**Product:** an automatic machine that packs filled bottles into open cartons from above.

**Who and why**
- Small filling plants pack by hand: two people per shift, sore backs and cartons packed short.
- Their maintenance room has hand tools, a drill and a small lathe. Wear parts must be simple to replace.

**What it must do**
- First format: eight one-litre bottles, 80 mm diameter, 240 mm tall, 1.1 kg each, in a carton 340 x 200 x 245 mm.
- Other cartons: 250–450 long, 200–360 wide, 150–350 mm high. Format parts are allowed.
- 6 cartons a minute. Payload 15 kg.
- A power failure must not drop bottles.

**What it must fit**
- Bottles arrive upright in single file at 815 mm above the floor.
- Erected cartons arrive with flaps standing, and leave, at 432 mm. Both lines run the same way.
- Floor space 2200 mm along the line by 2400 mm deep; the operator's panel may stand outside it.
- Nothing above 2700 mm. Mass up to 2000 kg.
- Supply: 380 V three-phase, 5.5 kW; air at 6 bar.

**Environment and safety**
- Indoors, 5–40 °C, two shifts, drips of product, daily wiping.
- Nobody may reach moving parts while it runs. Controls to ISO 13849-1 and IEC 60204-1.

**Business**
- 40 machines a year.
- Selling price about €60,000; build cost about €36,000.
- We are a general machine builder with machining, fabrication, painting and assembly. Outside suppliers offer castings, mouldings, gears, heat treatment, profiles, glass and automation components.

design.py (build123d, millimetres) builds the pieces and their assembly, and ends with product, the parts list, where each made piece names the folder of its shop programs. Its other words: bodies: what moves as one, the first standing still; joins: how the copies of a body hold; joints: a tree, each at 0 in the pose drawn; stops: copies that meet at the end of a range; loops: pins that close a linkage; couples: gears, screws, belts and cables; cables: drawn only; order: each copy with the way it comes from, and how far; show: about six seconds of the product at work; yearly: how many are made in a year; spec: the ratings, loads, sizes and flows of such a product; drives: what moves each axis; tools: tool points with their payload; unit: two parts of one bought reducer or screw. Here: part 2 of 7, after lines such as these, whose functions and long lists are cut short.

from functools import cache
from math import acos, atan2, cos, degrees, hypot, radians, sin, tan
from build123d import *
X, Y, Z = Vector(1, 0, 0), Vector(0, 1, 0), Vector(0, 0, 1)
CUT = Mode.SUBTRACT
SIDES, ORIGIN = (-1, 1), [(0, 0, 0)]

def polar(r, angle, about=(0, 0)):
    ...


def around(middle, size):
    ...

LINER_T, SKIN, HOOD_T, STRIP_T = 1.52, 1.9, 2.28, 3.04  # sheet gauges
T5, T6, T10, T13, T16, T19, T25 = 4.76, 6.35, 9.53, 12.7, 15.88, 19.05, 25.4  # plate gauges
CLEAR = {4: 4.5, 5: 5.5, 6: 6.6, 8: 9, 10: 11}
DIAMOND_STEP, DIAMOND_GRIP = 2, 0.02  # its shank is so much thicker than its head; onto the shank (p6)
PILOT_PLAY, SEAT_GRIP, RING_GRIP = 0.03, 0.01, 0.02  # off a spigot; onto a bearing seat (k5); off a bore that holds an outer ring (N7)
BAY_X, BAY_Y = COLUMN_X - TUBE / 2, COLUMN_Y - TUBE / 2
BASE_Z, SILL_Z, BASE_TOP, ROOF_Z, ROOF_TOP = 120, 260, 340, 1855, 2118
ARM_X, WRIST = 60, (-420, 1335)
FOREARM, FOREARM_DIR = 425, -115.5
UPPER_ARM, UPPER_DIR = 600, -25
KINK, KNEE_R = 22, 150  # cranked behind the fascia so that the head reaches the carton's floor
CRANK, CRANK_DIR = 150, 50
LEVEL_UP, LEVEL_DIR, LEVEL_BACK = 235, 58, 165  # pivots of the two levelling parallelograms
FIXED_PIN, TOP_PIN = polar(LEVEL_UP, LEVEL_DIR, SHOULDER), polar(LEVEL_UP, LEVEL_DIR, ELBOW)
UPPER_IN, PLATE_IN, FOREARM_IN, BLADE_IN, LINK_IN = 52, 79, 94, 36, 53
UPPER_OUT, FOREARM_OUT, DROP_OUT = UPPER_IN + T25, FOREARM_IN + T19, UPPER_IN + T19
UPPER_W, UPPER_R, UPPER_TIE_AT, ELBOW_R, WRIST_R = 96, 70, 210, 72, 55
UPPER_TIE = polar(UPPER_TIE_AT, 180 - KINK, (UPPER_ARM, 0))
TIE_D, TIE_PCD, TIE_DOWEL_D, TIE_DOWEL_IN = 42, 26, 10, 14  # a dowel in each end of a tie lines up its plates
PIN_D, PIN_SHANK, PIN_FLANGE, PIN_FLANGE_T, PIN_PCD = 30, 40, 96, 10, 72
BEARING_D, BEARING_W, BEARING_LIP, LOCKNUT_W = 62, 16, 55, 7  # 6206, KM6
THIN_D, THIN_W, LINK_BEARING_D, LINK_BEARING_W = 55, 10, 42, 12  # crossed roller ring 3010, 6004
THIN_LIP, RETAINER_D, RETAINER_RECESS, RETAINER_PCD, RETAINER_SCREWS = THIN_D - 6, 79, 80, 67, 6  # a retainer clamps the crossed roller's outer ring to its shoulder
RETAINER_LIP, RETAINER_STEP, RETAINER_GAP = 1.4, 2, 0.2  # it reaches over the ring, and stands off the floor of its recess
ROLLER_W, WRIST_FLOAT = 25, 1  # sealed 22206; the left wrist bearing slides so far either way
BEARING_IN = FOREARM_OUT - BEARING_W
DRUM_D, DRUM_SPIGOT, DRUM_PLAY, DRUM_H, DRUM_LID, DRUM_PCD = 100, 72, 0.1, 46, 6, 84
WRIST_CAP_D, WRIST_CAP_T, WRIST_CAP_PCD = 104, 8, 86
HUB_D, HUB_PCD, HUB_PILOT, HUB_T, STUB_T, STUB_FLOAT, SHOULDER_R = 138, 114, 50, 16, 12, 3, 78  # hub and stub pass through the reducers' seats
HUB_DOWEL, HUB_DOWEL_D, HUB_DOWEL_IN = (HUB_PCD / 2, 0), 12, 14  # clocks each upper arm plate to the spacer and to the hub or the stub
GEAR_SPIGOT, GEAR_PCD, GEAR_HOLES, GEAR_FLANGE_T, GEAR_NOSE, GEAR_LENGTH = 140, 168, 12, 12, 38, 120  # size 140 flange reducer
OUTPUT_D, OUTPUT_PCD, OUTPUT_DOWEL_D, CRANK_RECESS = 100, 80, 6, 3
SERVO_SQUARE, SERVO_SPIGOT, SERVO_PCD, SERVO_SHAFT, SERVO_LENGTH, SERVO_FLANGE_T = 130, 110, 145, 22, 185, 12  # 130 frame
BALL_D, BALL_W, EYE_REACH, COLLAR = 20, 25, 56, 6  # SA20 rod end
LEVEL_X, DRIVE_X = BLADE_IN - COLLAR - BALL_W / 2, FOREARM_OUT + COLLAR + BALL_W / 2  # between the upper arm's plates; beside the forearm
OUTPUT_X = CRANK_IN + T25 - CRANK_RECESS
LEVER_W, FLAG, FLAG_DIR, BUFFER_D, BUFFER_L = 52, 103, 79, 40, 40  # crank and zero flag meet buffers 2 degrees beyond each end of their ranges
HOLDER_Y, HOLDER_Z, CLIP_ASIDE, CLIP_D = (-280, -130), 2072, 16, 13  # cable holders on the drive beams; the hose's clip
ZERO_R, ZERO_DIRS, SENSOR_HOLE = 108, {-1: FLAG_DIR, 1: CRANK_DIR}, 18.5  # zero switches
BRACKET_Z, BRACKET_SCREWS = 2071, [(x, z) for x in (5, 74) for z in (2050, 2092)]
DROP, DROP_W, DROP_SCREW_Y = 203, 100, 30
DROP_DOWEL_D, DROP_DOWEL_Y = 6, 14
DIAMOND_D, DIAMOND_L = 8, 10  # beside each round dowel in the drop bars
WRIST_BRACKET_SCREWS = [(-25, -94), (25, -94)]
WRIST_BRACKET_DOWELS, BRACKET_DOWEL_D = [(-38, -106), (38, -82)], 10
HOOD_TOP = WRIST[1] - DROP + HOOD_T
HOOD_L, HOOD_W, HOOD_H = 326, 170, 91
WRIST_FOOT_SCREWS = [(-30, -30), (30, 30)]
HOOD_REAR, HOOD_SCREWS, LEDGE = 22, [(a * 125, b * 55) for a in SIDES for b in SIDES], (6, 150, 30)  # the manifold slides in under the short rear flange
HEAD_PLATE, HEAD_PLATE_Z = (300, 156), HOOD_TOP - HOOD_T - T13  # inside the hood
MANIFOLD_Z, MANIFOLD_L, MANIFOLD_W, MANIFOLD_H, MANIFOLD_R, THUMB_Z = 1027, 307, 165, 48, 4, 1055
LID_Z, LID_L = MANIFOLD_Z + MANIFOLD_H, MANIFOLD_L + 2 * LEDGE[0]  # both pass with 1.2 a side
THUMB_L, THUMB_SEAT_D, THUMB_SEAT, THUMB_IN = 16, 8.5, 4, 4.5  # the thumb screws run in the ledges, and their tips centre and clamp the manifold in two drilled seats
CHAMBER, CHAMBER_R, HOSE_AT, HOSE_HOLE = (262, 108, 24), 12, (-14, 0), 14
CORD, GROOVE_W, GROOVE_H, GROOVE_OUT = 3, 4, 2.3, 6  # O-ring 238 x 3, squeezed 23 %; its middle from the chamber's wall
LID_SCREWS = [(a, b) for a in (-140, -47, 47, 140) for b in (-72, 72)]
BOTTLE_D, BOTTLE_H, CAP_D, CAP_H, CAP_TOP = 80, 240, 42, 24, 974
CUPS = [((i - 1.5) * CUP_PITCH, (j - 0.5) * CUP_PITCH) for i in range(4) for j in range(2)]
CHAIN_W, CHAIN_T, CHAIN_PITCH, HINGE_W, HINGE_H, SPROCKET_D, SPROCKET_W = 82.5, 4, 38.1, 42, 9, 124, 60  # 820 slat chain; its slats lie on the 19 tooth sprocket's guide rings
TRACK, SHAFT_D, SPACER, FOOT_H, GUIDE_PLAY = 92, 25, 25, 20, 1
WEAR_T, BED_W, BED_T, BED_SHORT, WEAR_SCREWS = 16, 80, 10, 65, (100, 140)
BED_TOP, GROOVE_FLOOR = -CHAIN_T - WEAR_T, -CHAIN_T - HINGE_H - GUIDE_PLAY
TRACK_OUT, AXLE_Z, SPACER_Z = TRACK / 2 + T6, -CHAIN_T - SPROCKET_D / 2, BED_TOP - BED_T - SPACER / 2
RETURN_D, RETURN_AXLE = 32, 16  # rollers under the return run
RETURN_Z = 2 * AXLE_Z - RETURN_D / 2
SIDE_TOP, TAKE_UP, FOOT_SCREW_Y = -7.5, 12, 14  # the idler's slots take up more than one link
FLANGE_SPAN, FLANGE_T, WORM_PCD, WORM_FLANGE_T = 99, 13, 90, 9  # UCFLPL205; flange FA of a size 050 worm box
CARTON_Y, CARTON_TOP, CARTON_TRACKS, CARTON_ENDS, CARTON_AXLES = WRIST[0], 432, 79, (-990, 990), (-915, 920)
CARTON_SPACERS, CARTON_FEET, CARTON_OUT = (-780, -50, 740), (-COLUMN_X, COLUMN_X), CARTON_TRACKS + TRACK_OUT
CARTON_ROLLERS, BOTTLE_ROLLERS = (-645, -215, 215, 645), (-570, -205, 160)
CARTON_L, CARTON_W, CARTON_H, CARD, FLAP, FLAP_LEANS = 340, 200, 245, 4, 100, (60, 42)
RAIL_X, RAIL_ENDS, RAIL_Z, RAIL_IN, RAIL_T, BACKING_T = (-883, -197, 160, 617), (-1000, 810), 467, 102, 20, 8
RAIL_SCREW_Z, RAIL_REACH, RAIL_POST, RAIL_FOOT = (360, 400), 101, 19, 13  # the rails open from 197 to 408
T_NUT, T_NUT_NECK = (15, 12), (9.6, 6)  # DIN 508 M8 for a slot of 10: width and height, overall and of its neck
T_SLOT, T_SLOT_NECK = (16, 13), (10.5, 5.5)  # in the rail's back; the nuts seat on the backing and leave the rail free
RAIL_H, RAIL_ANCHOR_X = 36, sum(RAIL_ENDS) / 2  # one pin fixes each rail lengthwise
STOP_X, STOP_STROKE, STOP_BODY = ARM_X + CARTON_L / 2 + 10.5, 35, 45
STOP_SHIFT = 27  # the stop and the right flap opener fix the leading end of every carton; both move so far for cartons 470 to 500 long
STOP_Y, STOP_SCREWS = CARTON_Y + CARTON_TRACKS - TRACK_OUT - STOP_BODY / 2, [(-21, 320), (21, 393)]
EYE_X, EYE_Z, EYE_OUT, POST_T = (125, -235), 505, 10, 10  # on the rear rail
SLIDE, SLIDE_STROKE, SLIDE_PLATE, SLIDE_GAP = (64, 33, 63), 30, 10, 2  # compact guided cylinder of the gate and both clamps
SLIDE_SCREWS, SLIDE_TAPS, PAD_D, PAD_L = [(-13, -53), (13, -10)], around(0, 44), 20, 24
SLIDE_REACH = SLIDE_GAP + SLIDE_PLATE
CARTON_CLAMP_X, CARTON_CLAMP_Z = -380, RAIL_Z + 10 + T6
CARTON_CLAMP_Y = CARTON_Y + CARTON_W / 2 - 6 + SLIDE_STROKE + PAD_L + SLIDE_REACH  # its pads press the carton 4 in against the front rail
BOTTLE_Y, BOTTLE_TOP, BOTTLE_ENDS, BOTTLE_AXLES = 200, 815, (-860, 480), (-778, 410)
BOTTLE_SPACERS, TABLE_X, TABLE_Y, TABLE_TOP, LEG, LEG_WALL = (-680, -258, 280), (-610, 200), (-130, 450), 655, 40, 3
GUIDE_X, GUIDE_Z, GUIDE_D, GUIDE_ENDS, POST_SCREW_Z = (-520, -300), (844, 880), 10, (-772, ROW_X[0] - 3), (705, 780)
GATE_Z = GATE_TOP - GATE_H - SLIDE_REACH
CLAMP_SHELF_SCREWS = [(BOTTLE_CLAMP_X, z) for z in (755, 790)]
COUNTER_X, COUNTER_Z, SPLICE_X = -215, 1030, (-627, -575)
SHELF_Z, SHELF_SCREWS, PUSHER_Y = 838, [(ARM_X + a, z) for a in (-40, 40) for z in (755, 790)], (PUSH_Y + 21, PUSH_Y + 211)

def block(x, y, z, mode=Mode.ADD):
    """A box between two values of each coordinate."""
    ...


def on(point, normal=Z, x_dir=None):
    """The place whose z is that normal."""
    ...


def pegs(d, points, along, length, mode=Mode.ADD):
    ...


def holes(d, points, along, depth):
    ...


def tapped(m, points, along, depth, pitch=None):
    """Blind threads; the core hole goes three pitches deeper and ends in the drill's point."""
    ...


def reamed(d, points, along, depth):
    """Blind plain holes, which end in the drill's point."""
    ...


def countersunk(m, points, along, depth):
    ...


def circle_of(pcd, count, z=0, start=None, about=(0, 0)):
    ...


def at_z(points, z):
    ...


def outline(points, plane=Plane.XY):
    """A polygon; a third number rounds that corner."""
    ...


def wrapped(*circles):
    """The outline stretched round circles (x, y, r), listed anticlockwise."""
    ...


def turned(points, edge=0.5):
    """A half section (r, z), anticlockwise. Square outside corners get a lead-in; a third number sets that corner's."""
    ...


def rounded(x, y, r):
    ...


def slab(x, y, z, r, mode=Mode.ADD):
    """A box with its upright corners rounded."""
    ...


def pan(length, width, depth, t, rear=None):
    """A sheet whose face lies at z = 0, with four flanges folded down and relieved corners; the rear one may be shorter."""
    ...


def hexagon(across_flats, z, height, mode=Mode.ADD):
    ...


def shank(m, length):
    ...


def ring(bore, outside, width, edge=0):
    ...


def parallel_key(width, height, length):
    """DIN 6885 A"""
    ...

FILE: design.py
# ---------------------------------------------------------------- shoulder drives (z runs outward along the axis)
def make_reducer_case():
    with BuildPart() as part:
        revolve(turned([(50.1, -26), (60, -26), (60, -15), ((GEAR_SPIGOT - PILOT_PLAY) / 2, -15), ((GEAR_SPIGOT - PILOT_PLAY) / 2, 0), (89.5, 0), (89.5, GEAR_FLANGE_T), (73, GEAR_FLANGE_T),
                        (73, 52), (62, 56), (62, 86), (22.1, 86), (22.1, 62.1), (30.1, 62.1), (30.1, 49.9), (22.1, 49.9), (22.1, 44.5), (50.1, 44.5), (50.1, 20.1), (56.1, 20.1), (56.1, -0.1), (50.1, -0.1)], 0), Axis.Z)
        slab(around(0, SERVO_SQUARE), around(0, SERVO_SQUARE), (86, GEAR_LENGTH), 10)
        holes(44.2, [(0, 0, 86)], Z, 40)
        holes(SERVO_SPIGOT, [(0, 0, GEAR_LENGTH)], -Z, 7)
        holes(CLEAR[6], circle_of(GEAR_PCD, GEAR_HOLES, start=0), Z, GEAR_FLANGE_T)
        holes(8, circle_of(SERVO_PCD, 4, GEAR_LENGTH), -Z, 18)
    return part.part


def make_reducer_output():
    with BuildPart() as part:
        r = (OUTPUT_D - PILOT_PLAY) / 2
        revolve(turned([(0, 6 - GEAR_NOSE), (HUB_PILOT / 2, 6 - GEAR_NOSE), (HUB_PILOT / 2, -GEAR_NOSE), (r, -GEAR_NOSE), (r, 0), (56, 0), (56, 20), (r, 20), (r, 44), (0, 44)]), Axis.Z)
        holes(8, circle_of(OUTPUT_PCD, GEAR_HOLES, -GEAR_NOSE), Z, 18)  # eleven are tapped, and the first is reamed for a dowel
    return part.part


def make_reducer_input():
    with BuildPart() as part:
        revolve(turned([(0, 44.2), (22, 44.2), (22, 50), (30, 50), (30, 62), (22, 62), (22, 110), (SERVO_SHAFT / 2, 110), (SERVO_SHAFT / 2, 63), (0, 63)]), Axis.Z)
        block(around(0, 6), (0, SERVO_SHAFT / 2 + 2.8), (63, 110), CUT)
    return part.part


SERVO_PLUGS = (70, SERVO_LENGTH - 20)  # power and brake; encoder
MOTOR_KEY = on((0, SERVO_SHAFT / 2 - 3.5, -33), Y)


def make_servo_case():
    half, corner = SERVO_SQUARE / 2, 44
    with BuildPart() as part:
        slab((-half, half), (-half, half), (0, SERVO_FLANGE_T), 10)
        eight = [(half, half - corner), (half - corner, half), (corner - half, half), (-half, half - corner), (-half, corner - half), (corner - half, -half), (half - corner, -half), (half, corner - half)]
        extrude(outline([(*p, 6) for p in eight]), SERVO_LENGTH - 40, Z)  # stator and brake
        revolve(turned([(0, -6), ((SERVO_SPIGOT - PILOT_PLAY) / 2, -6), ((SERVO_SPIGOT - PILOT_PLAY) / 2, 1), (45, 1), (45, SERVO_LENGTH, 5), (0, SERVO_LENGTH)]), Axis.Z)  # spigot and encoder cover
        pegs(34, [(0, 0, SERVO_PLUGS[0])], X, 100)
        pegs(26, [(0, 0, SERVO_PLUGS[1])], X, 85)
        holes(SERVO_SHAFT + 0.1, [(0, 0, -6)], Z, SERVO_LENGTH - 10)
        holes(65, [(0, 0, 24.9)], Z, 85.2)
        holes(CLEAR[8], circle_of(SERVO_PCD, 4), Z, SERVO_FLANGE_T)
    return part.part


def make_servo_rotor():
    r = SERVO_SHAFT / 2
    with BuildPart() as part:
        revolve(turned([(0, -55), (r, -55), (r, 25), (32, 25), (32, 110), (r, 110), (r, SERVO_LENGTH - 18), (0, SERVO_LENGTH - 18)]), Axis.Z)
        add(MOTOR_KEY * parallel_key(6, 6, 36), mode=CUT)
    return part.part


SPIGOT_R, SPIGOT_L = (HUB_PILOT - PILOT_PLAY) / 2, T25 + 8


def output_holes(places, depth):
    """For a reducer's dowel and its eleven screws."""
    holes(OUTPUT_DOWEL_D, places[:1], Z, depth)
    holes(CLEAR[8], places[1:], Z, depth)


def make_drive_hub():
    """From the zero flag on the reducer's output to the left upper arm plate. Its screws and their driver pass through the second flange."""
    length, pilot, start = OUTPUT_X - T13 - UPPER_OUT, T13 + 4, FLAG_DIR - UPPER_DIR + 180 / GEAR_HOLES
    with BuildPart() as part:
        revolve(turned([(0, -pilot), (SPIGOT_R, -pilot), (SPIGOT_R, 0), (OUTPUT_D / 2, 0), (OUTPUT_D / 2, HUB_T, 0), (32, HUB_T), (32, length - HUB_T), (HUB_D / 2, length - HUB_T, 0),
                        (HUB_D / 2, length), (SPIGOT_R, length), (SPIGOT_R, length + SPIGOT_L), (0, length + SPIGOT_L)], 1), Axis.Z)
        output_holes(circle_of(OUTPUT_PCD, GEAR_HOLES, start=start), HUB_T)
        holes(14, circle_of(OUTPUT_PCD, GEAR_HOLES, length, start), -Z, HUB_T)
        holes(10, circle_of(HUB_PCD, 6, length), -Z, HUB_T)
        holes(HUB_DOWEL_D, [(*HUB_DOWEL, length)], -Z, HUB_T)
    return part.part


def make_shoulder_spacer():
    with BuildPart() as part:
        add(ring(HUB_PILOT, HUB_D, 2 * UPPER_IN, 1))
        holes(CLEAR[10], circle_of(HUB_PCD, 6), Z, 2 * UPPER_IN)
        for z, way in ((0, Z), (2 * UPPER_IN, -Z)):
            reamed(HUB_DOWEL_D + DIAMOND_STEP, [(*HUB_DOWEL, z)], way, HUB_DOWEL_IN)
    return part.part


CIRCLIP_GROOVE, CIRCLIP_W = 28.6, 1.6  # DIN 471 30 x 1.5


def make_shoulder_stub():
    """Carries the right side of the upper arm. Its sealed spherical roller bearing aligns itself, and the outer ring floats in the crank."""
    end, r = OUTPUT_X - STUB_FLOAT - UPPER_OUT, (PIN_D + SEAT_GRIP) / 2
    with BuildPart() as part:
        revolve(turned([(0, -SPIGOT_L), (SPIGOT_R, -SPIGOT_L), (SPIGOT_R, 0), (HUB_D / 2, 0), (HUB_D / 2, STUB_T), (PIN_SHANK / 2, STUB_T), (PIN_SHANK / 2, end - ROLLER_W), (r, end - ROLLER_W),
                        (r, end, 0), (CIRCLIP_GROOVE / 2, end), (CIRCLIP_GROOVE / 2, end + CIRCLIP_W), (r, end + CIRCLIP_W, 0), (r, end + 5), (0, end + 5)], 1), Axis.Z)
        holes(CLEAR[10], circle_of(HUB_PCD, 6), Z, STUB_T)
        holes(HUB_DOWEL_D, [(*HUB_DOWEL, 0)], Z, STUB_T)
    return part.part


def make_circlip():
    with BuildPart() as part:
        add(ring(CIRCLIP_GROOVE, 35.6, 1.5))
        block((0, 20), around(0, 4), (0, 1.5), CUT)
    return part.part


def make_cable_holder():
    """Screws into a beam; the motors' cables and the hose run through its window."""
    with BuildPart() as part:
        block(around(0, 12), around(0, 46), (0, 49))
        block(around(0, 12), around(0, 38), (14, 45), CUT)
        pegs(6, ORIGIN, -Z, 12)
    return part.part


def make_hose_clip():
    with BuildPart() as part:
        block(around(0, 14), (-7, CLIP_ASIDE), (0, 2))
        pegs(CLIP_D, [(-7, CLIP_ASIDE, CLIP_D / 2 + 0.1)], X, 14)
        holes(10.2, [(-7, CLIP_ASIDE, CLIP_D / 2 + 0.1)], X, 14)
        holes(CLEAR[6], ORIGIN, Z, 2)
    return part.part


def lever(hub_r, reach, t):
    extrude(wrapped((0, 0, LEVER_W / 2), (reach, 0, LEVER_W / 2)), t, Z)
    pegs(2 * hub_r, ORIGIN, Z, t)


def make_zero_flag():
    """Clamped between the reducer's output and the hub; it also meets the shoulder's buffers."""
    with BuildPart() as part:
        lever(58, FLAG, T13)
        fillet([e for e in part.edges().filter_by(Axis.Z) if 0 < e.center().X < FLAG - 1 and abs(e.center().Y) > 1], 20)
        holes(HUB_PILOT, ORIGIN, Z, T13)
        output_holes(circle_of(OUTPUT_PCD, GEAR_HOLES), T13)
    return part.part


def make_crank():
    with BuildPart() as part:
        lever(62, CRANK, T25)
        fillet([e for e in part.edges().filter_by(Axis.Z) if 0 < e.center().X < CRANK - 1 and abs(e.center().Y) > 1], 20)
        holes(BEARING_D, ORIGIN, Z, T25)
        holes(OUTPUT_D, [(0, 0, T25)], -Z, CRANK_RECESS)
        output_holes(circle_of(OUTPUT_PCD, GEAR_HOLES), T25)
        holes(12, [(CRANK, 0, 0)], Z, T25)
    return part.part


def make_axis_buffer():
    """A steel pin with an M16 stud, a hexagon collar and a polyurethane jacket."""
    with BuildPart() as part:
        revolve(turned([*shank(16, 14), (8, 10), (BUFFER_D / 2, 10), (BUFFER_D / 2, BUFFER_L, 2), (0, BUFFER_L)]), Axis.Z)
        hexagon(36, 0, 10)
    return part.part


# ---------------------------------------------------------------- links (x runs along the link, z across the arm)
def slot(origin, angle, start, end, offset, width, depth):
    with BuildSketch() as sketch:
        with Locations(Location(origin, angle) * Location(((start + end) / 2, offset))):
            SlotOverall(end - start, width)
    extrude(sketch.sketch, depth, Z, mode=CUT)


def make_upper_arm_plate():
    knee, half, ends = UPPER_ARM / 2 * tan(radians(KINK)), UPPER_W / 2, [(0, 0), (UPPER_ARM, 0)]
    mitre = half / cos(radians(KINK))
    with BuildPart() as part:
        extrude(outline([polar(half, KINK - 90), (UPPER_ARM / 2, knee - mitre, KNEE_R - half), polar(half, 270 - KINK, ends[1]), polar(half, 90 - KINK, ends[1]),
                         (UPPER_ARM / 2, knee + mitre, KNEE_R + half), polar(half, 90 + KINK)]), T25, Z)
        for end, r in zip(ends, (SHOULDER_R, UPPER_R)):
            pegs(2 * r, [(*end, 0)], Z, T25)
        for end, angle in zip(ends, (KINK, 180 - KINK)):
            for s in SIDES:
                slot(end, angle, 78, 178, s * 22, 22, T25)
                slot(end, angle, 242, 305, s * 22, 22, T25)
        holes(HUB_PILOT, [(0, 0, 0)], Z, T25)
        holes(CLEAR[10], circle_of(HUB_PCD, 6), Z, T25)
        holes(HUB_DOWEL_D, [(*HUB_DOWEL, 0)], Z, T25)
        holes(TIE_DOWEL_D, [(*UPPER_TIE, 0)], Z, T25)
        holes(PIN_SHANK, [(UPPER_ARM, 0, 0)], Z, T25)
        holes(8, circle_of(PIN_PCD, 4, about=ends[1]), Z, T25)
        holes(CLEAR[6], circle_of(TIE_PCD, 4, start=45 - KINK, about=UPPER_TIE), Z, T25)
        holes(6, [(*polar(UPPER_TIE_AT, KINK), 0)], Z, T25)  # for the hose's clip
    return part.part


def forearm_plate(tail):
    with BuildPart() as part:
        extrude(outline([(0, -62), (FOREARM, -42), (FOREARM, 42), (0, 62)]), T19, Z)
        pegs(2 * ELBOW_R, [(0, 0, 0)], Z, T19)
        pegs(2 * WRIST_R, [(FOREARM, 0, 0)], Z, T19)
        for s in SIDES:
            slot((0, 0), -s * 1.5, 80, 182, s * 28, 24, T19)
            slot((0, 0), -s * 1.5, 244, 358, s * 28, 20, T19)
        if tail:  # the drive rod's lever
            pin = polar(CRANK, CRANK_DIR - FOREARM_DIR)
            extrude(wrapped((0, 0, 55), (*pin, 26)), T19, Z)
            holes(12, [(*pin, 0)], Z, T19)
        holes(DRUM_SPIGOT, [(0, 0, 0)], Z, T19)
        holes(5, circle_of(DRUM_PCD, 6), Z, T19)
        holes(BEARING_LIP, [(FOREARM, 0, 0)], Z, T19)
        holes(BEARING_D, [(FOREARM, 0, T19)], -Z, BEARING_W + (0 if tail else WRIST_FLOAT))
        holes(8, circle_of(WRIST_CAP_PCD, 4, about=(FOREARM, 0)), Z, T19)
        holes(CLEAR[6], circle_of(TIE_PCD, 4, about=(FOREARM / 2, 0)), Z, T19)
        holes(TIE_DOWEL_D, [(FOREARM / 2, 0, 0)], Z, T19)
    return part.part


def make_left_forearm_plate():
    return forearm_plate(False)


def make_right_forearm_plate():
    return forearm_plate(True)


def tie(half):
    with BuildPart() as part:
        revolve(turned([(0, -half), (TIE_D / 2, -half), (TIE_D / 2, half), (0, half)]), Axis.Z)
        for s in SIDES:
            tapped(6, circle_of(TIE_PCD, 4, s * half), Z * -s, 14)
            reamed(TIE_DOWEL_D, [(0, 0, s * half)], Z * -s, TIE_DOWEL_IN + 2)
        holes(HOSE_HOLE, [(-TIE_D / 2, 0, HOSE_AT[0])], X, TIE_D)  # guides the vacuum hose
    return part.part


def make_upper_arm_tie():
    return tie(UPPER_IN)


def make_forearm_tie():
    return tie(FOREARM_IN)


def pivot_pin(shoulder, seat_end):
    """From the inner face of its plate; it ends in M30 x 1.5 for the locknut."""
    shoulder, end, shank_r, seat_r = shoulder - UPPER_IN, seat_end - UPPER_IN, (PIN_SHANK - PILOT_PLAY) / 2, (PIN_D + SEAT_GRIP) / 2
    with BuildPart() as part:
        revolve(turned([(0, -20), (20, -20, 1.5), (20, -PIN_FLANGE_T), (PIN_FLANGE / 2, -PIN_FLANGE_T), (PIN_FLANGE / 2, 0), (shank_r, 0), (shank_r, shoulder), (seat_r, shoulder), (seat_r, end - 4, 0),
                        (13.8, end - 4), (13.8, end), (PIN_D / 2, end, 0), (PIN_D / 2, end + 9.5, 1.2), (0, end + 9.5)]), Axis.Z)
        holes(CLEAR[8], circle_of(PIN_PCD, 4), -Z, PIN_FLANGE_T)
    return part.part


THIN_IN = PLATE_IN + 1


def make_elbow_pin():
    return pivot_pin(THIN_IN, FOREARM_OUT + BEARING_W)


def make_wrist_pin():
    return pivot_pin(BEARING_IN, FOREARM_OUT)


def make_long_spacer():
    return ring(PIN_D + 0.1, 38, BEARING_IN - THIN_IN, 0.3)


def make_short_spacer():
    return ring(PIN_D + 0.1, 38, BEARING_IN - THIN_IN - THIN_W, 0.3)


def make_elbow_drum():
    spigot, seat = (DRUM_SPIGOT - DRUM_PLAY) / 2, BEARING_IN - FOREARM_IN
    with BuildPart() as part:
        revolve(turned([(BEARING_LIP / 2, 0), (spigot, 0), (spigot, T19), (DRUM_D / 2, T19), (DRUM_D / 2, DRUM_H), (BEARING_D / 2, DRUM_H), (BEARING_D / 2, seat), (BEARING_LIP / 2, seat)]), Axis.Z)
        holes(CLEAR[5], circle_of(DRUM_PCD, 6, T19), Z, DRUM_H)
    return part.part


def make_elbow_cap():
    """Its rim presses the outer rings home."""
    rim = T19 + BEARING_W - DRUM_H
    with BuildPart() as part:
        revolve(turned([(0, 0), (BEARING_LIP / 2, 0), (BEARING_LIP / 2, rim), (BEARING_D / 2 - 0.05, rim), (BEARING_D / 2 - 0.05, 0), (DRUM_D / 2, 0), (DRUM_D / 2, DRUM_LID, 1), (0, DRUM_LID)]), Axis.Z)
        countersunk(5, circle_of(DRUM_PCD, 6, DRUM_LID), -Z, DRUM_LID)
    return part.part


def make_wrist_cap():
    """The right one clamps its bearing through a shim; the left bearing floats."""
    recess = BEARING_D / 2 + 0.5
    with BuildPart() as part:
        revolve(turned([(0, 12), (BEARING_LIP / 2, 12), (BEARING_LIP / 2, WRIST_FLOAT, 0), (recess, WRIST_FLOAT), (recess, 0, 0), (WRIST_CAP_D / 2, 0), (WRIST_CAP_D / 2, WRIST_CAP_T),
                        (31, WRIST_CAP_T), (31, 18, 2), (0, 18)]), Axis.Z)
        holes(CLEAR[8], circle_of(WRIST_CAP_PCD, 4), Z, WRIST_CAP_T)
    return part.part


def make_elbow_plate():
    """Three-cornered: it joins the two levelling parallelograms. Its crossed roller ring takes the tilt from their offset rods."""
    top = polar(LEVEL_UP, LEVEL_DIR)
    with BuildPart() as part:
        extrude(wrapped((0, 0, 45), (LEVEL_BACK, 0, 22), (*top, 22)), T13, Z)
        extrude(wrapped((68, 28, 12), (136, 28, 12), (116, 105, 12)), T13, Z, mode=CUT)
        holes(THIN_LIP, ORIGIN, Z, T13)
        holes(THIN_D, ORIGIN, Z, THIN_IN + THIN_W - PLATE_IN)
        holes(RETAINER_RECESS, ORIGIN, Z, THIN_IN + RETAINER_STEP + RETAINER_GAP - PLATE_IN)
        holes(4, circle_of(RETAINER_PCD, RETAINER_SCREWS), Z, T13)
        holes(12, at_z([top, (LEVEL_BACK, 0)], 0), Z, T13)
    return part.part


def make_bearing_retainer():
    """Its lip lies on the outer ring at z = 0"""
    bore, step, rim = THIN_LIP / 2, THIN_D / 2 + 0.1, RETAINER_D / 2
    with BuildPart() as part:
        revolve(turned([(bore, -RETAINER_LIP), (rim, -RETAINER_LIP), (rim, RETAINER_STEP), (step, RETAINER_STEP), (step, 0), (bore, 0)], 0.3), Axis.Z)
        countersunk(4, circle_of(RETAINER_PCD, RETAINER_SCREWS, -RETAINER_LIP), Z, RETAINER_LIP + RETAINER_STEP)
    return part.part


def make_lower_link():
    ends = [(0, 0, 0), (FOREARM, 0, 0)]
    with BuildPart() as part:
        block((0, FOREARM), around(0, 40), (0, T16))
        pegs(68, ends, Z, T16)
        fillet([e for e in part.edges().filter_by(Axis.Z) if abs(abs(e.center().Y) - 20) < 0.01], 30)
        holes(37, ends, Z, T16)
        holes(CLEAR[6], [(50, 0, 0), (FOREARM - 50, 0, 0)], Z, T16)  # hold it while the seats are bored
        holes(LINK_BEARING_D - RING_GRIP, ends, Z, LINK_BEARING_W)
    return part.part


def make_wrist_bracket():
    with BuildPart() as part:
        extrude(outline([(-62, -118, 4), (70, -118, 30), (LEVEL_BACK + 38, 6, 22), (LEVEL_BACK - 8, 44, 22), (56, -70, 30), (-62, -70, 4)]), T16, Z)
        holes(CLEAR[8], at_z(WRIST_BRACKET_SCREWS, 0), Z, T16)
        holes(BRACKET_DOWEL_D, at_z(WRIST_BRACKET_DOWELS[:1], 0), Z, T16)
        holes(DIAMOND_D, at_z(WRIST_BRACKET_DOWELS[1:], 0), Z, T16)
        holes(12, [(LEVEL_BACK, 0, 0)], Z, T16)
    return part.part


def make_levelling_bracket():
    """About the fixed pivot of the levelling rod; its tip stands above the roof."""
    y, z = -BAY_Y + T13 - FIXED_PIN[0], BRACKET_Z - FIXED_PIN[1]
    with BuildPart() as part:
        extrude(outline([(y, z - 30), (y + 70, z - 30, 60), (52, -24, 25), (22, 62, 25), (y + 50, z + 30, 60), (y, z + 30)]), T13, Z)
        holes(12, [(0, 0, 0)], Z, T13)
    return part.part


def make_bracket_foot():
    with BuildPart() as part:
        slab((-10, 89), around(BRACKET_Z, 72), (0, T13), 5)
        holes(CLEAR[8], at_z(BRACKET_SCREWS, 0), Z, T13)
    return part.part


def make_rod():
    """Both parallelograms over the upper arm use it"""
    with BuildPart() as part:
        pegs(30, [(EYE_REACH, 0, 0)], X, UPPER_ARM - 2 * EYE_REACH)
        tapped(20, [(EYE_REACH, 0, 0)], X, 30, 1.5)
        tapped(20, [(UPPER_ARM - EYE_REACH, 0, 0)], -X, 30, 1.5)
    return part.part


def make_rod_end():
    with BuildPart() as part:
        Cylinder(25, 18)
        pegs(20, [(22, 0, 0)], X, 56)
        Sphere(17.55, mode=CUT)
    return part.part


def make_rod_end_ball():
    with BuildPart() as part:
        Sphere(17.5)
        Box(40, 40, BALL_W, mode=Mode.INTERSECT)
        Cylinder(BALL_D / 2, BALL_W, mode=CUT)
    return part.part


def sleeve(collar, seat):
    """An M12 screw clamps it, and the ball or bearing on it, to a plate."""
    r = (BALL_D + SEAT_GRIP) / 2
    with BuildPart() as part:
        revolve(turned([(6.1, 0), (13, 0), (13, collar), (r, collar), (r, collar + seat - 0.2), (6.1, collar + seat - 0.2)]), Axis.Z)
    return part.part


def make_rod_sleeve():
    return sleeve(COLLAR, BALL_W)


def make_top_sleeve():
    return sleeve(PLATE_IN - LEVEL_X - BALL_W / 2, BALL_W)


def make_elbow_link_sleeve():
    return sleeve(PLATE_IN - LINK_IN - LINK_BEARING_W, LINK_BEARING_W)


def make_wrist_link_sleeve():
    return sleeve(DROP_OUT - LINK_IN - LINK_BEARING_W, LINK_BEARING_W)


# ---------------------------------------------------------------- wrist and head
def drop_bar(bracket, stock=0):
    """Its foot is milled with the pin's bore, and is dowelled to the head plate."""
    with BuildPart() as part:
        block(around(0, DROP_W), (-DROP - stock, 0), (0, T19))
        pegs(2 * WRIST_R, [(0, 0, 0)], Z, T19)
        holes(PIN_SHANK, [(0, 0, 0)], Z, T19)
        holes(CLEAR[8], circle_of(PIN_PCD, 4), Z, T19)
        if not stock:
            tapped(8, [(s * DROP_SCREW_Y, -DROP, T19 / 2) for s in SIDES], Y, 20)
            reamed(DROP_DOWEL_D, [(-DROP_DOWEL_Y, -DROP, T19 / 2)], Y, 14)
            reamed(DIAMOND_D + DIAMOND_STEP, [(DROP_DOWEL_Y, -DROP, T19 / 2)], Y, DIAMOND_L)
        if bracket:
            holes(8, at_z(WRIST_BRACKET_SCREWS, 0), Z, T19)
            holes(BRACKET_DOWEL_D, at_z(WRIST_BRACKET_DOWELS[:1], 0), Z, T19)
        if bracket and not stock:
            reamed(DIAMOND_D + DIAMOND_STEP, at_z(WRIST_BRACKET_DOWELS[1:], T19), -Z, DIAMOND_L)
    return part.part


def make_left_drop_bar():
    return drop_bar(False)


def make_right_drop_bar():
    return drop_bar(True)


DROP_X = around(0, 2 * UPPER_IN + T19)
DROP_SCREWS, DROP_DOWELS = [[(x, s * y) for x in DROP_X for s in SIDES] for y in (DROP_SCREW_Y, DROP_DOWEL_Y)]


def make_head_plate():
    with BuildPart() as part:
        slab(around(0, HEAD_PLATE[0]), around(0, HEAD_PLATE[1]), (0, T13), 10)
        countersunk(8, at_z(DROP_SCREWS, 0), Z, T13)
        holes(DROP_DOWEL_D, at_z(DROP_DOWELS[::2], 0), Z, T13)
        holes(DIAMOND_D, at_z(DROP_DOWELS[1::2], 0), Z, T13)
        holes(5, at_z(HOOD_SCREWS + WRIST_FOOT_SCREWS, 0), Z, T13)
        holes(HOSE_HOLE, [(*HOSE_AT, 0)], Z, T13)
    return part.part


def make_hood():
    with BuildPart() as part:
        pan(HOOD_L, HOOD_W, HOOD_H, HOOD_T, HOOD_REAR)
        for x in DROP_X:
            slab(around(x, T19 + 3), around(0, DROP_W + 3), (-HOOD_T, 0), 1.5, CUT)
        holes(CLEAR[5], at_z(HOOD_SCREWS + WRIST_FOOT_SCREWS, 0), -Z, HOOD_T)
        holes(HOSE_HOLE, [(*HOSE_AT, 0)], -Z, HOOD_T)
        holes(CLEAR[8], [(-HOOD_L / 2, 0, THUMB_Z - HOOD_TOP)], X, HOOD_L)
    return part.part


def make_wrist_foot():
    """Clamps the hood between the drop bars."""
    with BuildPart() as part:
        slab(around(0, 2 * UPPER_IN - 1), around(0, DROP_W), (0, T10), 2)
        countersunk(5, at_z(WRIST_FOOT_SCREWS, T10), -Z, T10)
        holes(HOSE_HOLE, [(*HOSE_AT, 0)], Z, T10)
    return part.part


def make_ledge():
    """Inside an end of the hood. The manifold's lid slides in on both, and stays there with the thumb screws out"""
    with BuildPart() as part:
        block(around(0, LEDGE[0]), around(0, LEDGE[1]), (LID_Z - LEDGE[2], LID_Z))
        holes(8, [(-LEDGE[0] / 2, 0, THUMB_Z)], X, LEDGE[0])
    return part.part


def round_chamber(out):
    """The chamber's outline, so much wider all round."""
    return outline(rounded(around(0, CHAMBER[0] + 2 * out), around(0, CHAMBER[1] + 2 * out), CHAMBER_R + out))


def make_manifold():
    """A vacuum chamber over eight cup ports. It is a change part: its ports lie over the carton's middle, and longer stems keep the hood above a short carton's paddles."""
    with BuildPart() as part:
        slab(around(0, MANIFOLD_L), around(0, MANIFOLD_W), (0, MANIFOLD_H), MANIFOLD_R)
        slab(around(0, CHAMBER[0]), around(0, CHAMBER[1]), (MANIFOLD_H - CHAMBER[2], MANIFOLD_H), CHAMBER_R, CUT)
        extrude(Pos(Z=MANIFOLD_H) * (round_chamber(GROOVE_OUT + GROOVE_W / 2) - round_chamber(GROOVE_OUT - GROOVE_W / 2)), GROOVE_H, -Z, mode=CUT)
        holes(12, at_z(CUPS, 0), Z, MANIFOLD_H - CHAMBER[2])
        tapped(5, at_z(LID_SCREWS, MANIFOLD_H), -Z, 12)
        for s in SIDES:
            reamed(THUMB_SEAT_D, [(s * MANIFOLD_L / 2, 0, THUMB_Z - MANIFOLD_Z)], X * -s, THUMB_SEAT)
    return part.part


def make_manifold_seal():
    path = round_chamber(GROOVE_OUT).wires()[0]
    with BuildPart() as part:
        with BuildSketch(Plane(path @ 0, z_dir=path % 0)):
            Circle(CORD / 2)
        sweep(path=path)
    return part.part


def make_manifold_lid():
    with BuildPart() as part:
        slab(around(0, LID_L), around(0, MANIFOLD_W - 2), (0, T6), 4)
        holes(CLEAR[5], at_z(LID_SCREWS, 0), Z, T6)
        holes(12, [(*HOSE_AT, 0)], Z, T6)
    return part.part


def make_hose_fitting():
    with BuildPart() as part:
        revolve(turned([(4, -7), (6, -7), (6, 0), (8.5, 0), (8.5, 24), (5.05, 24), (5.05, 8), (4, 8)], 0), Axis.Z)
        hexagon(19, 0, 7)
        holes(8, [(0, 0, 0)], Z, 8)
    return part.part


def make_thumb_screw():
    """DIN 464 M8 x 16"""
    with BuildPart() as part:
        revolve(turned([*shank(8, THUMB_L), (4, 0), (8, 0), (8, 12), (15, 12), (15, 18), (0, 18)]), Axis.Z)
    return part.part


STEM_COLLAR = 3


def make_cup_stem():
    """M12 x 1 above the collar, a barb below; a key fits its bore."""
    with BuildPart() as part:
        revolve(turned([(0, -15), (6.5, -15), (8, -11), (8, -10, 0), (7, -10), (7, -STEM_COLLAR), (11, -STEM_COLLAR, 0), (11, 0), (5.3, 0), (5.3, 2), (6, 2, 0), (6, 14, 0.7), (0, 14)], 0.3), Axis.Z)
        hexagon(6, -15, 29, CUT)
    return part.part


def make_flow_valve():
    """Screws into a cup's port from the chamber, and shuts if that cup draws air. Its ball and spring are left out"""
    with BuildPart() as part:
        revolve(turned([*shank(12, 8), (6, 0), (8, 0, 0), (8, 8), (0, 8)]), Axis.Z)
        hexagon(6, -8, 16, CUT)
    return part.part


def make_suction_cup():
    """Two and a half folds over a bell that centres the cap; z = 0 is the top of the cap that it holds."""
    top, lip = MANIFOLD_Z - STEM_COLLAR - CAP_TOP, CAP_D / 2 - 0.15
    with BuildPart() as part:
        revolve(turned([(lip, -1.5), (24.5, -6), (26.5, -6), (25, 4), (18, 12), (26.5, 21), (18, 30), (26.5, 39), (19, top), (6.9, top), (6.9, top - 7), (8, top - 7), (8, top - 9), (16, top - 7),
                        (23, 39), (15, 30), (23, 21), (15, 12), (21, 4), (17, 0), (lip, 0)], 0), Axis.Z)
    return part.part


def make_bottle():
    with BuildPart() as part:
        revolve(outline([(0, -BOTTLE_H), (BOTTLE_D / 2, -BOTTLE_H, 6), (BOTTLE_D / 2, -87, 20), (20, -CAP_H), (18, -CAP_H), (18, -2), (0, -2)], Plane.XZ), Axis.Z)
    return part.part


def make_bottle_cap():
    with BuildPart() as part:
        revolve(turned([(0, -2), (18, -2), (18, -CAP_H), (CAP_D / 2, -CAP_H), (CAP_D / 2, 0), (0, 0)], 0), Axis.Z)
    return part.part

def make_carton():
    """Erected, with its four flaps as the paddles spread them."""
    with BuildPart() as part:
        block(around(0, CARTON_L), around(0, CARTON_W), (0, CARTON_H))
        for plane, a, b, lean in zip((Plane.XZ, Plane.YZ), (CARTON_L / 2, CARTON_W / 2), (CARTON_W / 2, CARTON_L / 2), FLAP_LEANS):
            root = (a - CARD, CARTON_H)
            tip = polar(FLAP, 90 - lean, root)
            for s in SIDES:
                extrude(outline([(s * u, z) for u, z in (root, polar(CARD, -lean, root), polar(CARD, -lean, tip), tip)], plane), b - CARD - 1, both=True)
        block(around(0, CARTON_L - 2 * CARD), around(0, CARTON_W - 2 * CARD), (CARD, CARTON_H), CUT)
    return part.part


# ---------------------------------------------------------------- slat chain tracks (z = 0 is the chain's top)
def cross_bars(depth, spacers, feet, rollers):
    return [(x, SPACER_Z) for x in spacers] + [(x, FOOT_H / 2 - depth) for x in feet] + [(x, RETURN_Z) for x in rollers]


def track_plate(ends, depth, axles, spacers, feet, rollers):
    """Either side takes the flange bearing or the gear motor."""
    block(ends, (0, T6), (-depth, SIDE_TOP))
    holes(CLEAR[8], [(x, 0, z) for x, z in cross_bars(depth, spacers, feet, rollers)], Y, T6)
    with BuildSketch(Plane.XZ) as take_up:
        with Locations((axles[0], AXLE_Z)):
            SlotCenterToCenter(2 * TAKE_UP, CLEAR[8])
    extrude(take_up.sketch, T6, Y, mode=CUT)
    holes(SHAFT_D + 11, [(axles[1], 0, AXLE_Z)], Y, T6)
    holes(CLEAR[10], [(axles[1] + x, 0, AXLE_Z + z) for x, z, _ in circle_of(FLANGE_SPAN, 2, start=0) + circle_of(WORM_PCD, 4)], Y, T6)


def make_carton_side_plate():
    with BuildPart() as part:
        track_plate(CARTON_ENDS, CARTON_TOP - SILL_Z, CARTON_AXLES, CARTON_SPACERS, CARTON_FEET, CARTON_ROLLERS)
        holes(6, [(x, 0, z - CARTON_TOP) for x in RAIL_X for z in RAIL_SCREW_Z], Y, T6)
        holes(CLEAR[6], [(STOP_X + shift + x, 0, z - CARTON_TOP) for shift in (0, STOP_SHIFT) for x, z in STOP_SCREWS], Y, T6)  # the key reaches these screws through the outer plate
    return part.part


def make_bottle_side_plate():
    with BuildPart() as part:
        track_plate(BOTTLE_ENDS, BOTTLE_TOP - TABLE_TOP, BOTTLE_AXLES, BOTTLE_SPACERS, TABLE_X, BOTTLE_ROLLERS)
        holes(6, [(x, 0, z - BOTTLE_TOP) for x, z in [(x, z) for x in (*GUIDE_X, COUNTER_X, *SPLICE_X) for z in POST_SCREW_Z] + SHELF_SCREWS + CLAMP_SHELF_SCREWS], Y, T6)
        holes(5, [(ARM_X - x, 0, GATE_Z + z - BOTTLE_TOP) for x, z in SLIDE_SCREWS], Y, T6)
    return part.part


def track_bar(high):
    block(around(0, SPACER), around(0, TRACK), around(0, high))
    for s in SIDES:
        tapped(8, [(0, s * TRACK / 2, 0)], Y * -s, 18)


def make_track_spacer():
    with BuildPart() as part:
        track_bar(SPACER)
        holes(6, [(0, 0, -SPACER / 2)], Z, SPACER)
    return part.part


def make_track_foot():
    with BuildPart() as part:
        track_bar(FOOT_H)
        countersunk(6, [(0, s * FOOT_SCREW_Y, FOOT_H / 2) for s in SIDES], -Z, FOOT_H)
    return part.part


WEAR_HALF = [(HINGE_W / 2 + GUIDE_PLAY, GROOVE_FLOOR), (HINGE_W / 2 + GUIDE_PLAY, -CHAIN_T), (CHAIN_W / 2, -CHAIN_T), (CHAIN_W / 2, SIDE_TOP - 0.5), (TRACK / 2 - 0.5, SIDE_TOP - 0.5), (TRACK / 2 - 0.5, BED_TOP)]
WEAR_SECTION = WEAR_HALF + [(-y, z) for y, z in WEAR_HALF[::-1]]


def bed_ends(axles):
    return axles[0] + BED_SHORT, axles[1] - BED_SHORT


def wear_screws(axles, z):
    return [(bed_ends(axles)[0] + x, 0, z) for x in WEAR_SCREWS]


def track_bed(axles, spacers):
    """Flat bar that carries the wear strip from end to end"""
    with BuildPart() as part:
        block(bed_ends(axles), around(0, BED_W), (BED_TOP - BED_T, BED_TOP))
        countersunk(6, [(x, 0, BED_TOP) for x in spacers], -Z, BED_T)
        holes(6, wear_screws(axles, BED_TOP), -Z, BED_T)
    return part.part


def make_carton_bed():
    return track_bed(CARTON_AXLES, CARTON_SPACERS)


def make_bottle_bed():
    return track_bed(BOTTLE_AXLES, BOTTLE_SPACERS)


def wear_strip(axles):
    """Its groove guides the chain's hinges. It is screwed down at the infeed only, and grows freely between the side plates."""
    start, end = bed_ends(axles)
    with BuildPart() as part:
        extrude(outline(WEAR_SECTION, Plane.YZ.offset(start)), end - start, X)
        countersunk(6, wear_screws(axles, GROOVE_FLOOR), -Z, GROOVE_FLOOR - BED_TOP)
    return part.part


def make_carton_wear_strip():
    return wear_strip(CARTON_AXLES)


def make_bottle_wear_strip():
    return wear_strip(BOTTLE_AXLES)


def slat_chain(axles):
    span, middle = axles[1] - axles[0], sum(axles) / 2
    with BuildPart() as part:
        for width, inner in ((CHAIN_W, SPROCKET_D), (HINGE_W, SPROCKET_D - 2 * HINGE_H)):
            with BuildSketch(Plane.XZ):
                with Locations((middle, AXLE_Z)):
                    SlotCenterToCenter(span, SPROCKET_D + 2 * CHAIN_T)
                    SlotCenterToCenter(span, inner, mode=CUT)
                with Locations((middle, 0)):
                    with GridLocations(CHAIN_PITCH, 1, int(span / CHAIN_PITCH), 1):
                        Rectangle(2, 4, mode=CUT)
            extrude(amount=width / 2, both=True)
    return part.part


def fixed_axle(d):
    r = (d - 0.1) / 2
    with BuildPart() as part:
        revolve(turned([(0, -TRACK / 2), (r, -TRACK / 2), (r, TRACK / 2), (0, TRACK / 2)]), Axis.Z)
        for s in SIDES:
            tapped(8, [(0, 0, s * TRACK / 2)], Z * -s, 18)
    return part.part


def make_idler_axle():
    return fixed_axle(SHAFT_D)


def make_return_axle():
    return fixed_axle(RETURN_AXLE)


def chain_wheel_rim():
    """Two rings under the slats, and a groove for the hinges between them."""
    r, half, groove = SPROCKET_D / 2, SPROCKET_W / 2, HINGE_W / 2 + GUIDE_PLAY
    floor = r - HINGE_H - GUIDE_PLAY
    return [(r, -half, 1), (r, -groove, 0), (floor, -groove), (floor, groove), (r, groove, 0), (r, half, 1)]


ROLLER_HALF = TRACK / 2 - 0.4


def make_idler():
    with BuildPart() as part:
        revolve(turned([(SHAFT_D / 2, -ROLLER_HALF), (24, -ROLLER_HALF), (24, -SPROCKET_W / 2), *chain_wheel_rim(), (24, SPROCKET_W / 2), (24, ROLLER_HALF), (SHAFT_D / 2, ROLLER_HALF)]), Axis.Z)
    return part.part


def make_return_roller():
    return ring(RETURN_AXLE, RETURN_D, 2 * ROLLER_HALF, 0.5)


SPROCKET_SET, SPROCKET_KEY, INSERT_SET, SHAFT_FRONT, SHAFT_REAR, KEY_AT, KEY_L = 37, 14, 32, 38, 139, 90, 56
KEYWAY, KEY_TOP = 4, SHAFT_D / 2 + 3  # DIN 6885 A 8 x 7
CARTON_KEYS, BOTTLE_KEYS = (CARTON_OUT + KEY_AT, -CARTON_TRACKS - SPROCKET_KEY, CARTON_TRACKS - SPROCKET_KEY), (TRACK_OUT + KEY_AT, -SPROCKET_KEY)


def make_sprocket():
    with BuildPart() as part:
        revolve(turned([(SHAFT_D / 2, -SPROCKET_W / 2), *chain_wheel_rim(), (25, SPROCKET_W / 2), (25, 44), (SHAFT_D / 2, 44)], 0), Axis.Z)
        holes(8, circle_of(SPROCKET_D - 2 * (HINGE_H + GUIDE_PLAY), 19, -HINGE_W / 2), Z, HINGE_W)
        block(around(0, 8), (0, KEY_TOP + 0.3), (-SPROCKET_W / 2, 44), CUT)
        holes(6, [(0, 0, SPROCKET_SET)], Y, 25)
    return part.part


def drive_shaft(half, keys):
    """Along y, between plates that lie so far from its middle."""
    with BuildPart() as part:
        pegs(SHAFT_D, [(0, -half - SHAFT_FRONT, 0)], Y, 2 * half + SHAFT_FRONT + SHAFT_REAR)
        with BuildSketch(Plane.XY.offset(SHAFT_D / 2 - KEYWAY)):
            with Locations(*[(0, y) for y in keys]):
                SlotOverall(KEY_L, 8, rotation=90)
        extrude(amount=KEYWAY + 1, mode=CUT)
    return part.part


def make_carton_drive_shaft():
    return drive_shaft(CARTON_OUT, CARTON_KEYS)


def make_bottle_drive_shaft():
    return drive_shaft(TRACK_OUT, BOTTLE_KEYS)


def make_flange_bearing():
    with BuildPart() as part:
        extrude(wrapped((-FLANGE_SPAN / 2, 0, 15), (0, -1, 33), (FLANGE_SPAN / 2, 0, 15), (0, 1, 33)), FLANGE_T, Z)
        holes(CLEAR[10], circle_of(FLANGE_SPAN, 2, start=0), Z, FLANGE_T)
        pegs(62, [(0, 0, 0)], Z, 27)
        holes(40.2, [(0, 0, 0)], Z, 27)
        holes(52.2, [(0, 0, 7.9)], Z, 15.2)
    return part.part


def make_bearing_insert():
    with BuildPart() as part:
        revolve(turned([(SHAFT_D / 2, 3), (20, 3), (20, 8), (26, 8), (26, 23), (20, 23), (20, 37), (SHAFT_D / 2, 37)], 0), Axis.Z)
        holes(6, [(0, 0, INSERT_SET)], Y, 20)
    return part.part


def make_gearmotor():
    """Size 050 worm box with its output flange, and a 71 frame motor."""
    with BuildPart() as part:
        slab(around(0, 110), around(0, 110), (0, WORM_FLANGE_T), 36)
        holes(CLEAR[10], circle_of(WORM_PCD, 4), Z, WORM_FLANGE_T)
        pegs(54, [(0, 0, 0)], Z, KEY_AT)
        slab((-60, 90), (-60, 60), around(KEY_AT, 92), 16)
        pegs(70, [(50, -60, KEY_AT)], -Y, 22)
        pegs(120, [(50, -80, KEY_AT)], -Y, 150)
        pegs(128, [(50, -225, KEY_AT)], -Y, 55)
        block((15, 85), (-180, -100), (KEY_AT + 45, KEY_AT + 90))
        holes(34, [(0, 0, 0)], Z, KEY_AT)
        holes(45.2, [(0, 0, KEY_AT - 48.1)], Z, 100)
        holes(80.4, [(0, 0, KEY_AT - 14.1)], Z, 28.2)
    return part.part


def make_gearmotor_output():
    with BuildPart() as part:
        revolve(turned([(r, KEY_AT + z) for r, z in ((SHAFT_D / 2, -48), (22.5, -48), (22.5, -14), (40, -14), (40, 14), (22.5, 14), (22.5, 48), (SHAFT_D / 2, 48))], 0), Axis.Z)
        block(around(0, 8), (0, -KEY_TOP - 0.3), around(KEY_AT, 96), CUT)
    return part.part


# ---------------------------------------------------------------- carton rails and stop
RAIL_OUT, RAIL_BRACKET_TOP, RAIL_ROD, RAIL_STUD = RAIL_IN + RAIL_T + BACKING_T, RAIL_Z + 18, 133, BACKING_T + T_NUT[1]
RAIL_PIN_D, RAIL_PIN_AT, RAIL_BACK = 4, RAIL_ROD - 6, RAIL_IN + RAIL_T
RAIL_HALF = [(depth - RAIL_BACK, width / 2) for width, depth in (T_SLOT, (T_SLOT[0], T_SLOT_NECK[1]), T_SLOT_NECK, (T_SLOT_NECK[0], 0), (RAIL_H, 0), (RAIL_H, RAIL_T))]
RAIL_SECTION = RAIL_HALF + [(y, -z) for y, z in RAIL_HALF[::-1]]


def make_guide_rail():
    """It is pinned to its backing in the middle only, and grows freely along the nuts in its T-slot."""
    with BuildPart() as part:
        extrude(outline(RAIL_SECTION, Plane.YZ.offset(RAIL_ENDS[0])), RAIL_ENDS[1] - RAIL_ENDS[0], X)
        holes(RAIL_PIN_D, [(RAIL_ANCHOR_X, -RAIL_IN, 0)], -Y, RAIL_T)
    return part.part


def make_rail_backing():
    with BuildPart() as part:
        block(RAIL_ENDS, (-RAIL_OUT, -RAIL_IN - RAIL_T), around(0, 20))
        holes(8.5, [(x, -RAIL_OUT, 0) for x in RAIL_X], Y, BACKING_T)
        holes(RAIL_PIN_D, [(RAIL_ANCHOR_X, -RAIL_OUT, 0)], Y, BACKING_T)
    return part.part


def make_rail_nut():
    """DIN 508; its neck stands on z = 0."""
    (wide, high), (neck, neck_high) = T_NUT, T_NUT_NECK
    with BuildPart() as part:
        block(around(0, wide), around(0, neck), (0, neck_high))
        block(around(0, wide), around(0, wide), (neck_high, high))
        holes(8, ORIGIN, Z, high)
    return part.part


def make_rail_rod():
    """A tommy bar in the cross hole screws it in; the pin that follows keeps it in its bracket."""
    with BuildPart() as part:
        revolve(turned([(0, -RAIL_STUD), (4, -RAIL_STUD, 0.8), (4, -3, 0), (3.1, -3), (3.1, 0), (6, 0, 0), (6, RAIL_ROD), (0, RAIL_ROD)]), Axis.Z)
        holes(RAIL_PIN_D, [(-6, 0, RAIL_PIN_AT)], X, 12)
    return part.part


def make_rail_bracket():
    """Stands out from the side plate; -y runs outward."""
    (low, high), post = RAIL_SCREW_Z, -RAIL_REACH - RAIL_POST
    with BuildPart() as part:
        extrude(outline([(0, low - 10), (0, high + 10), (-RAIL_FOOT, high + 10, 3), (-RAIL_FOOT, high - 11, 3), (-RAIL_REACH, high - 11, 3), (-RAIL_REACH, RAIL_BRACKET_TOP, 3), (post, RAIL_BRACKET_TOP, 3),
                         (post, low + 11, 10), (-RAIL_FOOT, low + 11, 3), (-RAIL_FOOT, low - 10, 3)], Plane.YZ), T19 / 2, both=True)
        holes(CLEAR[6], [(0, 0, z) for z in RAIL_SCREW_Z], -Y, RAIL_FOOT)
        holes(12.1, [(0, -RAIL_REACH, RAIL_Z)], -Y, RAIL_POST)
        holes(6, [(0, post + RAIL_POST / 2, RAIL_Z)], Z, 20)
    return part.part


def make_stop_cylinder():
    with BuildPart() as part:
        slab(around(0, 54), around(0, STOP_BODY), (305, 420), 3)
        holes(32, [(0, 0, 330)], Z, STOP_STROKE + 15)
        holes(20.1, [(0, 0, 370)], Z, 50)
        holes(6, [(x, STOP_BODY / 2, z) for x, z in STOP_SCREWS], -Y, 12)
    return part.part


def make_stop_rod():
    with BuildPart() as part:
        revolve(turned([(0, 330 + STOP_STROKE), (15.95, 330 + STOP_STROKE), (15.95, 345 + STOP_STROKE), (10, 345 + STOP_STROKE), (10, CARTON_TOP + STOP_STROKE - 3, 2), (0, CARTON_TOP + STOP_STROKE - 3)], 0), Axis.Z)
    return part.part


def make_slide_cylinder():
    """It lies on y = 0, and its rods come out along z."""
    w, t, length = SLIDE
    with BuildPart() as part:
        block(around(0, w), (0, t), (-length, 0))
        holes(10.1, [(x, t / 2, 0) for x in around(0, 46)], -Z, length)
        holes(8.1, [(0, t / 2, 0)], -Z, 20)
        holes(16, [(0, t / 2, -18)], -Z, SLIDE_STROKE + 8)
        holes(CLEAR[5], [(x, 0, z) for x, z in SLIDE_SCREWS], Y, t)
    return part.part


def make_slide_rods():
    w, t, length = SLIDE
    with BuildPart() as part:
        block(around(0, w - 2), around(t / 2, t - 6), (SLIDE_GAP, SLIDE_REACH))
        pegs(10, [(x, t / 2, SLIDE_GAP) for x in around(0, 46)], -Z, length)
        pegs(8, [(0, t / 2, SLIDE_GAP)], -Z, SLIDE_GAP + 18 + SLIDE_STROKE)
        pegs(15.9, [(0, t / 2, -18 - SLIDE_STROKE)], -Z, 8)
        holes(5, [(x, t / 2, SLIDE_REACH) for x in SLIDE_TAPS], -Z, 9)
    return part.part


def make_clamp_pad():
    with BuildPart() as part:
        revolve(outline([*shank(5, 8), (2.5, 0), (PAD_D / 2, 0), (PAD_D / 2, PAD_L, PAD_D / 2 - 1), (0, PAD_L)], Plane.XZ), Axis.Z)
    return part.part


def slide_feet(x, y, z):
    """The screws of a cylinder that lies on a shelf and pushes to the front."""
    return [(x + a, y - b, z) for a, b in SLIDE_SCREWS]


def make_carton_clamp_shelf():
    """Rides on the rear rail"""
    with BuildPart() as part:
        slab(around(CARTON_CLAMP_X, SLIDE[0] + 6), (CARTON_Y + RAIL_IN + RAIL_T, CARTON_CLAMP_Y + SLIDE[2] + 4), (CARTON_CLAMP_Z - T6, CARTON_CLAMP_Z), 3)
        holes(5, slide_feet(CARTON_CLAMP_X, CARTON_CLAMP_Y, CARTON_CLAMP_Z), -Z, T6)
    return part.part


def flat_post(z, screws, eye=None):
    """Flat bar, 40 wide."""
    with BuildPart() as part:
        block(around(0, 40), (0, POST_T), z)
        if screws:
            holes(CLEAR[6], [(0, 0, h) for h in screws], Y, POST_T)
        if eye:
            holes(SENSOR_HOLE, [(0, 0, eye)], Y, POST_T)
    return part.part


def make_carton_eye_post():
    return flat_post((RAIL_Z - 10, EYE_Z + 22), (), EYE_Z)


def make_counter_post():
    return flat_post((690, COUNTER_Z + 25), POST_SCREW_Z, COUNTER_Z)


def make_guide_post():
    """With its rods, a change part for a bottle's diameter."""
    return flat_post((690, GUIDE_Z[1] + 12), POST_SCREW_Z)


def make_guide_rod():
    with BuildPart() as part:
        pegs(GUIDE_D, [(GUIDE_ENDS[0], 0, 0)], X, GUIDE_ENDS[1] - GUIDE_ENDS[0])
    return part.part


def make_splice_plate():
    with BuildPart() as part:
        extrude(outline(rounded((SPLICE_X[0] - 15, SPLICE_X[1] + 15), (POST_SCREW_Z[0] - 14, POST_SCREW_Z[1] + 14), 3), Plane.XZ), STRIP_T, -Y)
        holes(CLEAR[6], [(x, 0, z) for x in SPLICE_X for z in POST_SCREW_Z], -Y, STRIP_T)
    return part.part


# ---------------------------------------------------------------- grouping table and pusher
LEG_SPAN, TABLE_FRONT = around(0, LEG), TABLE_Y[0] - LEG / 2
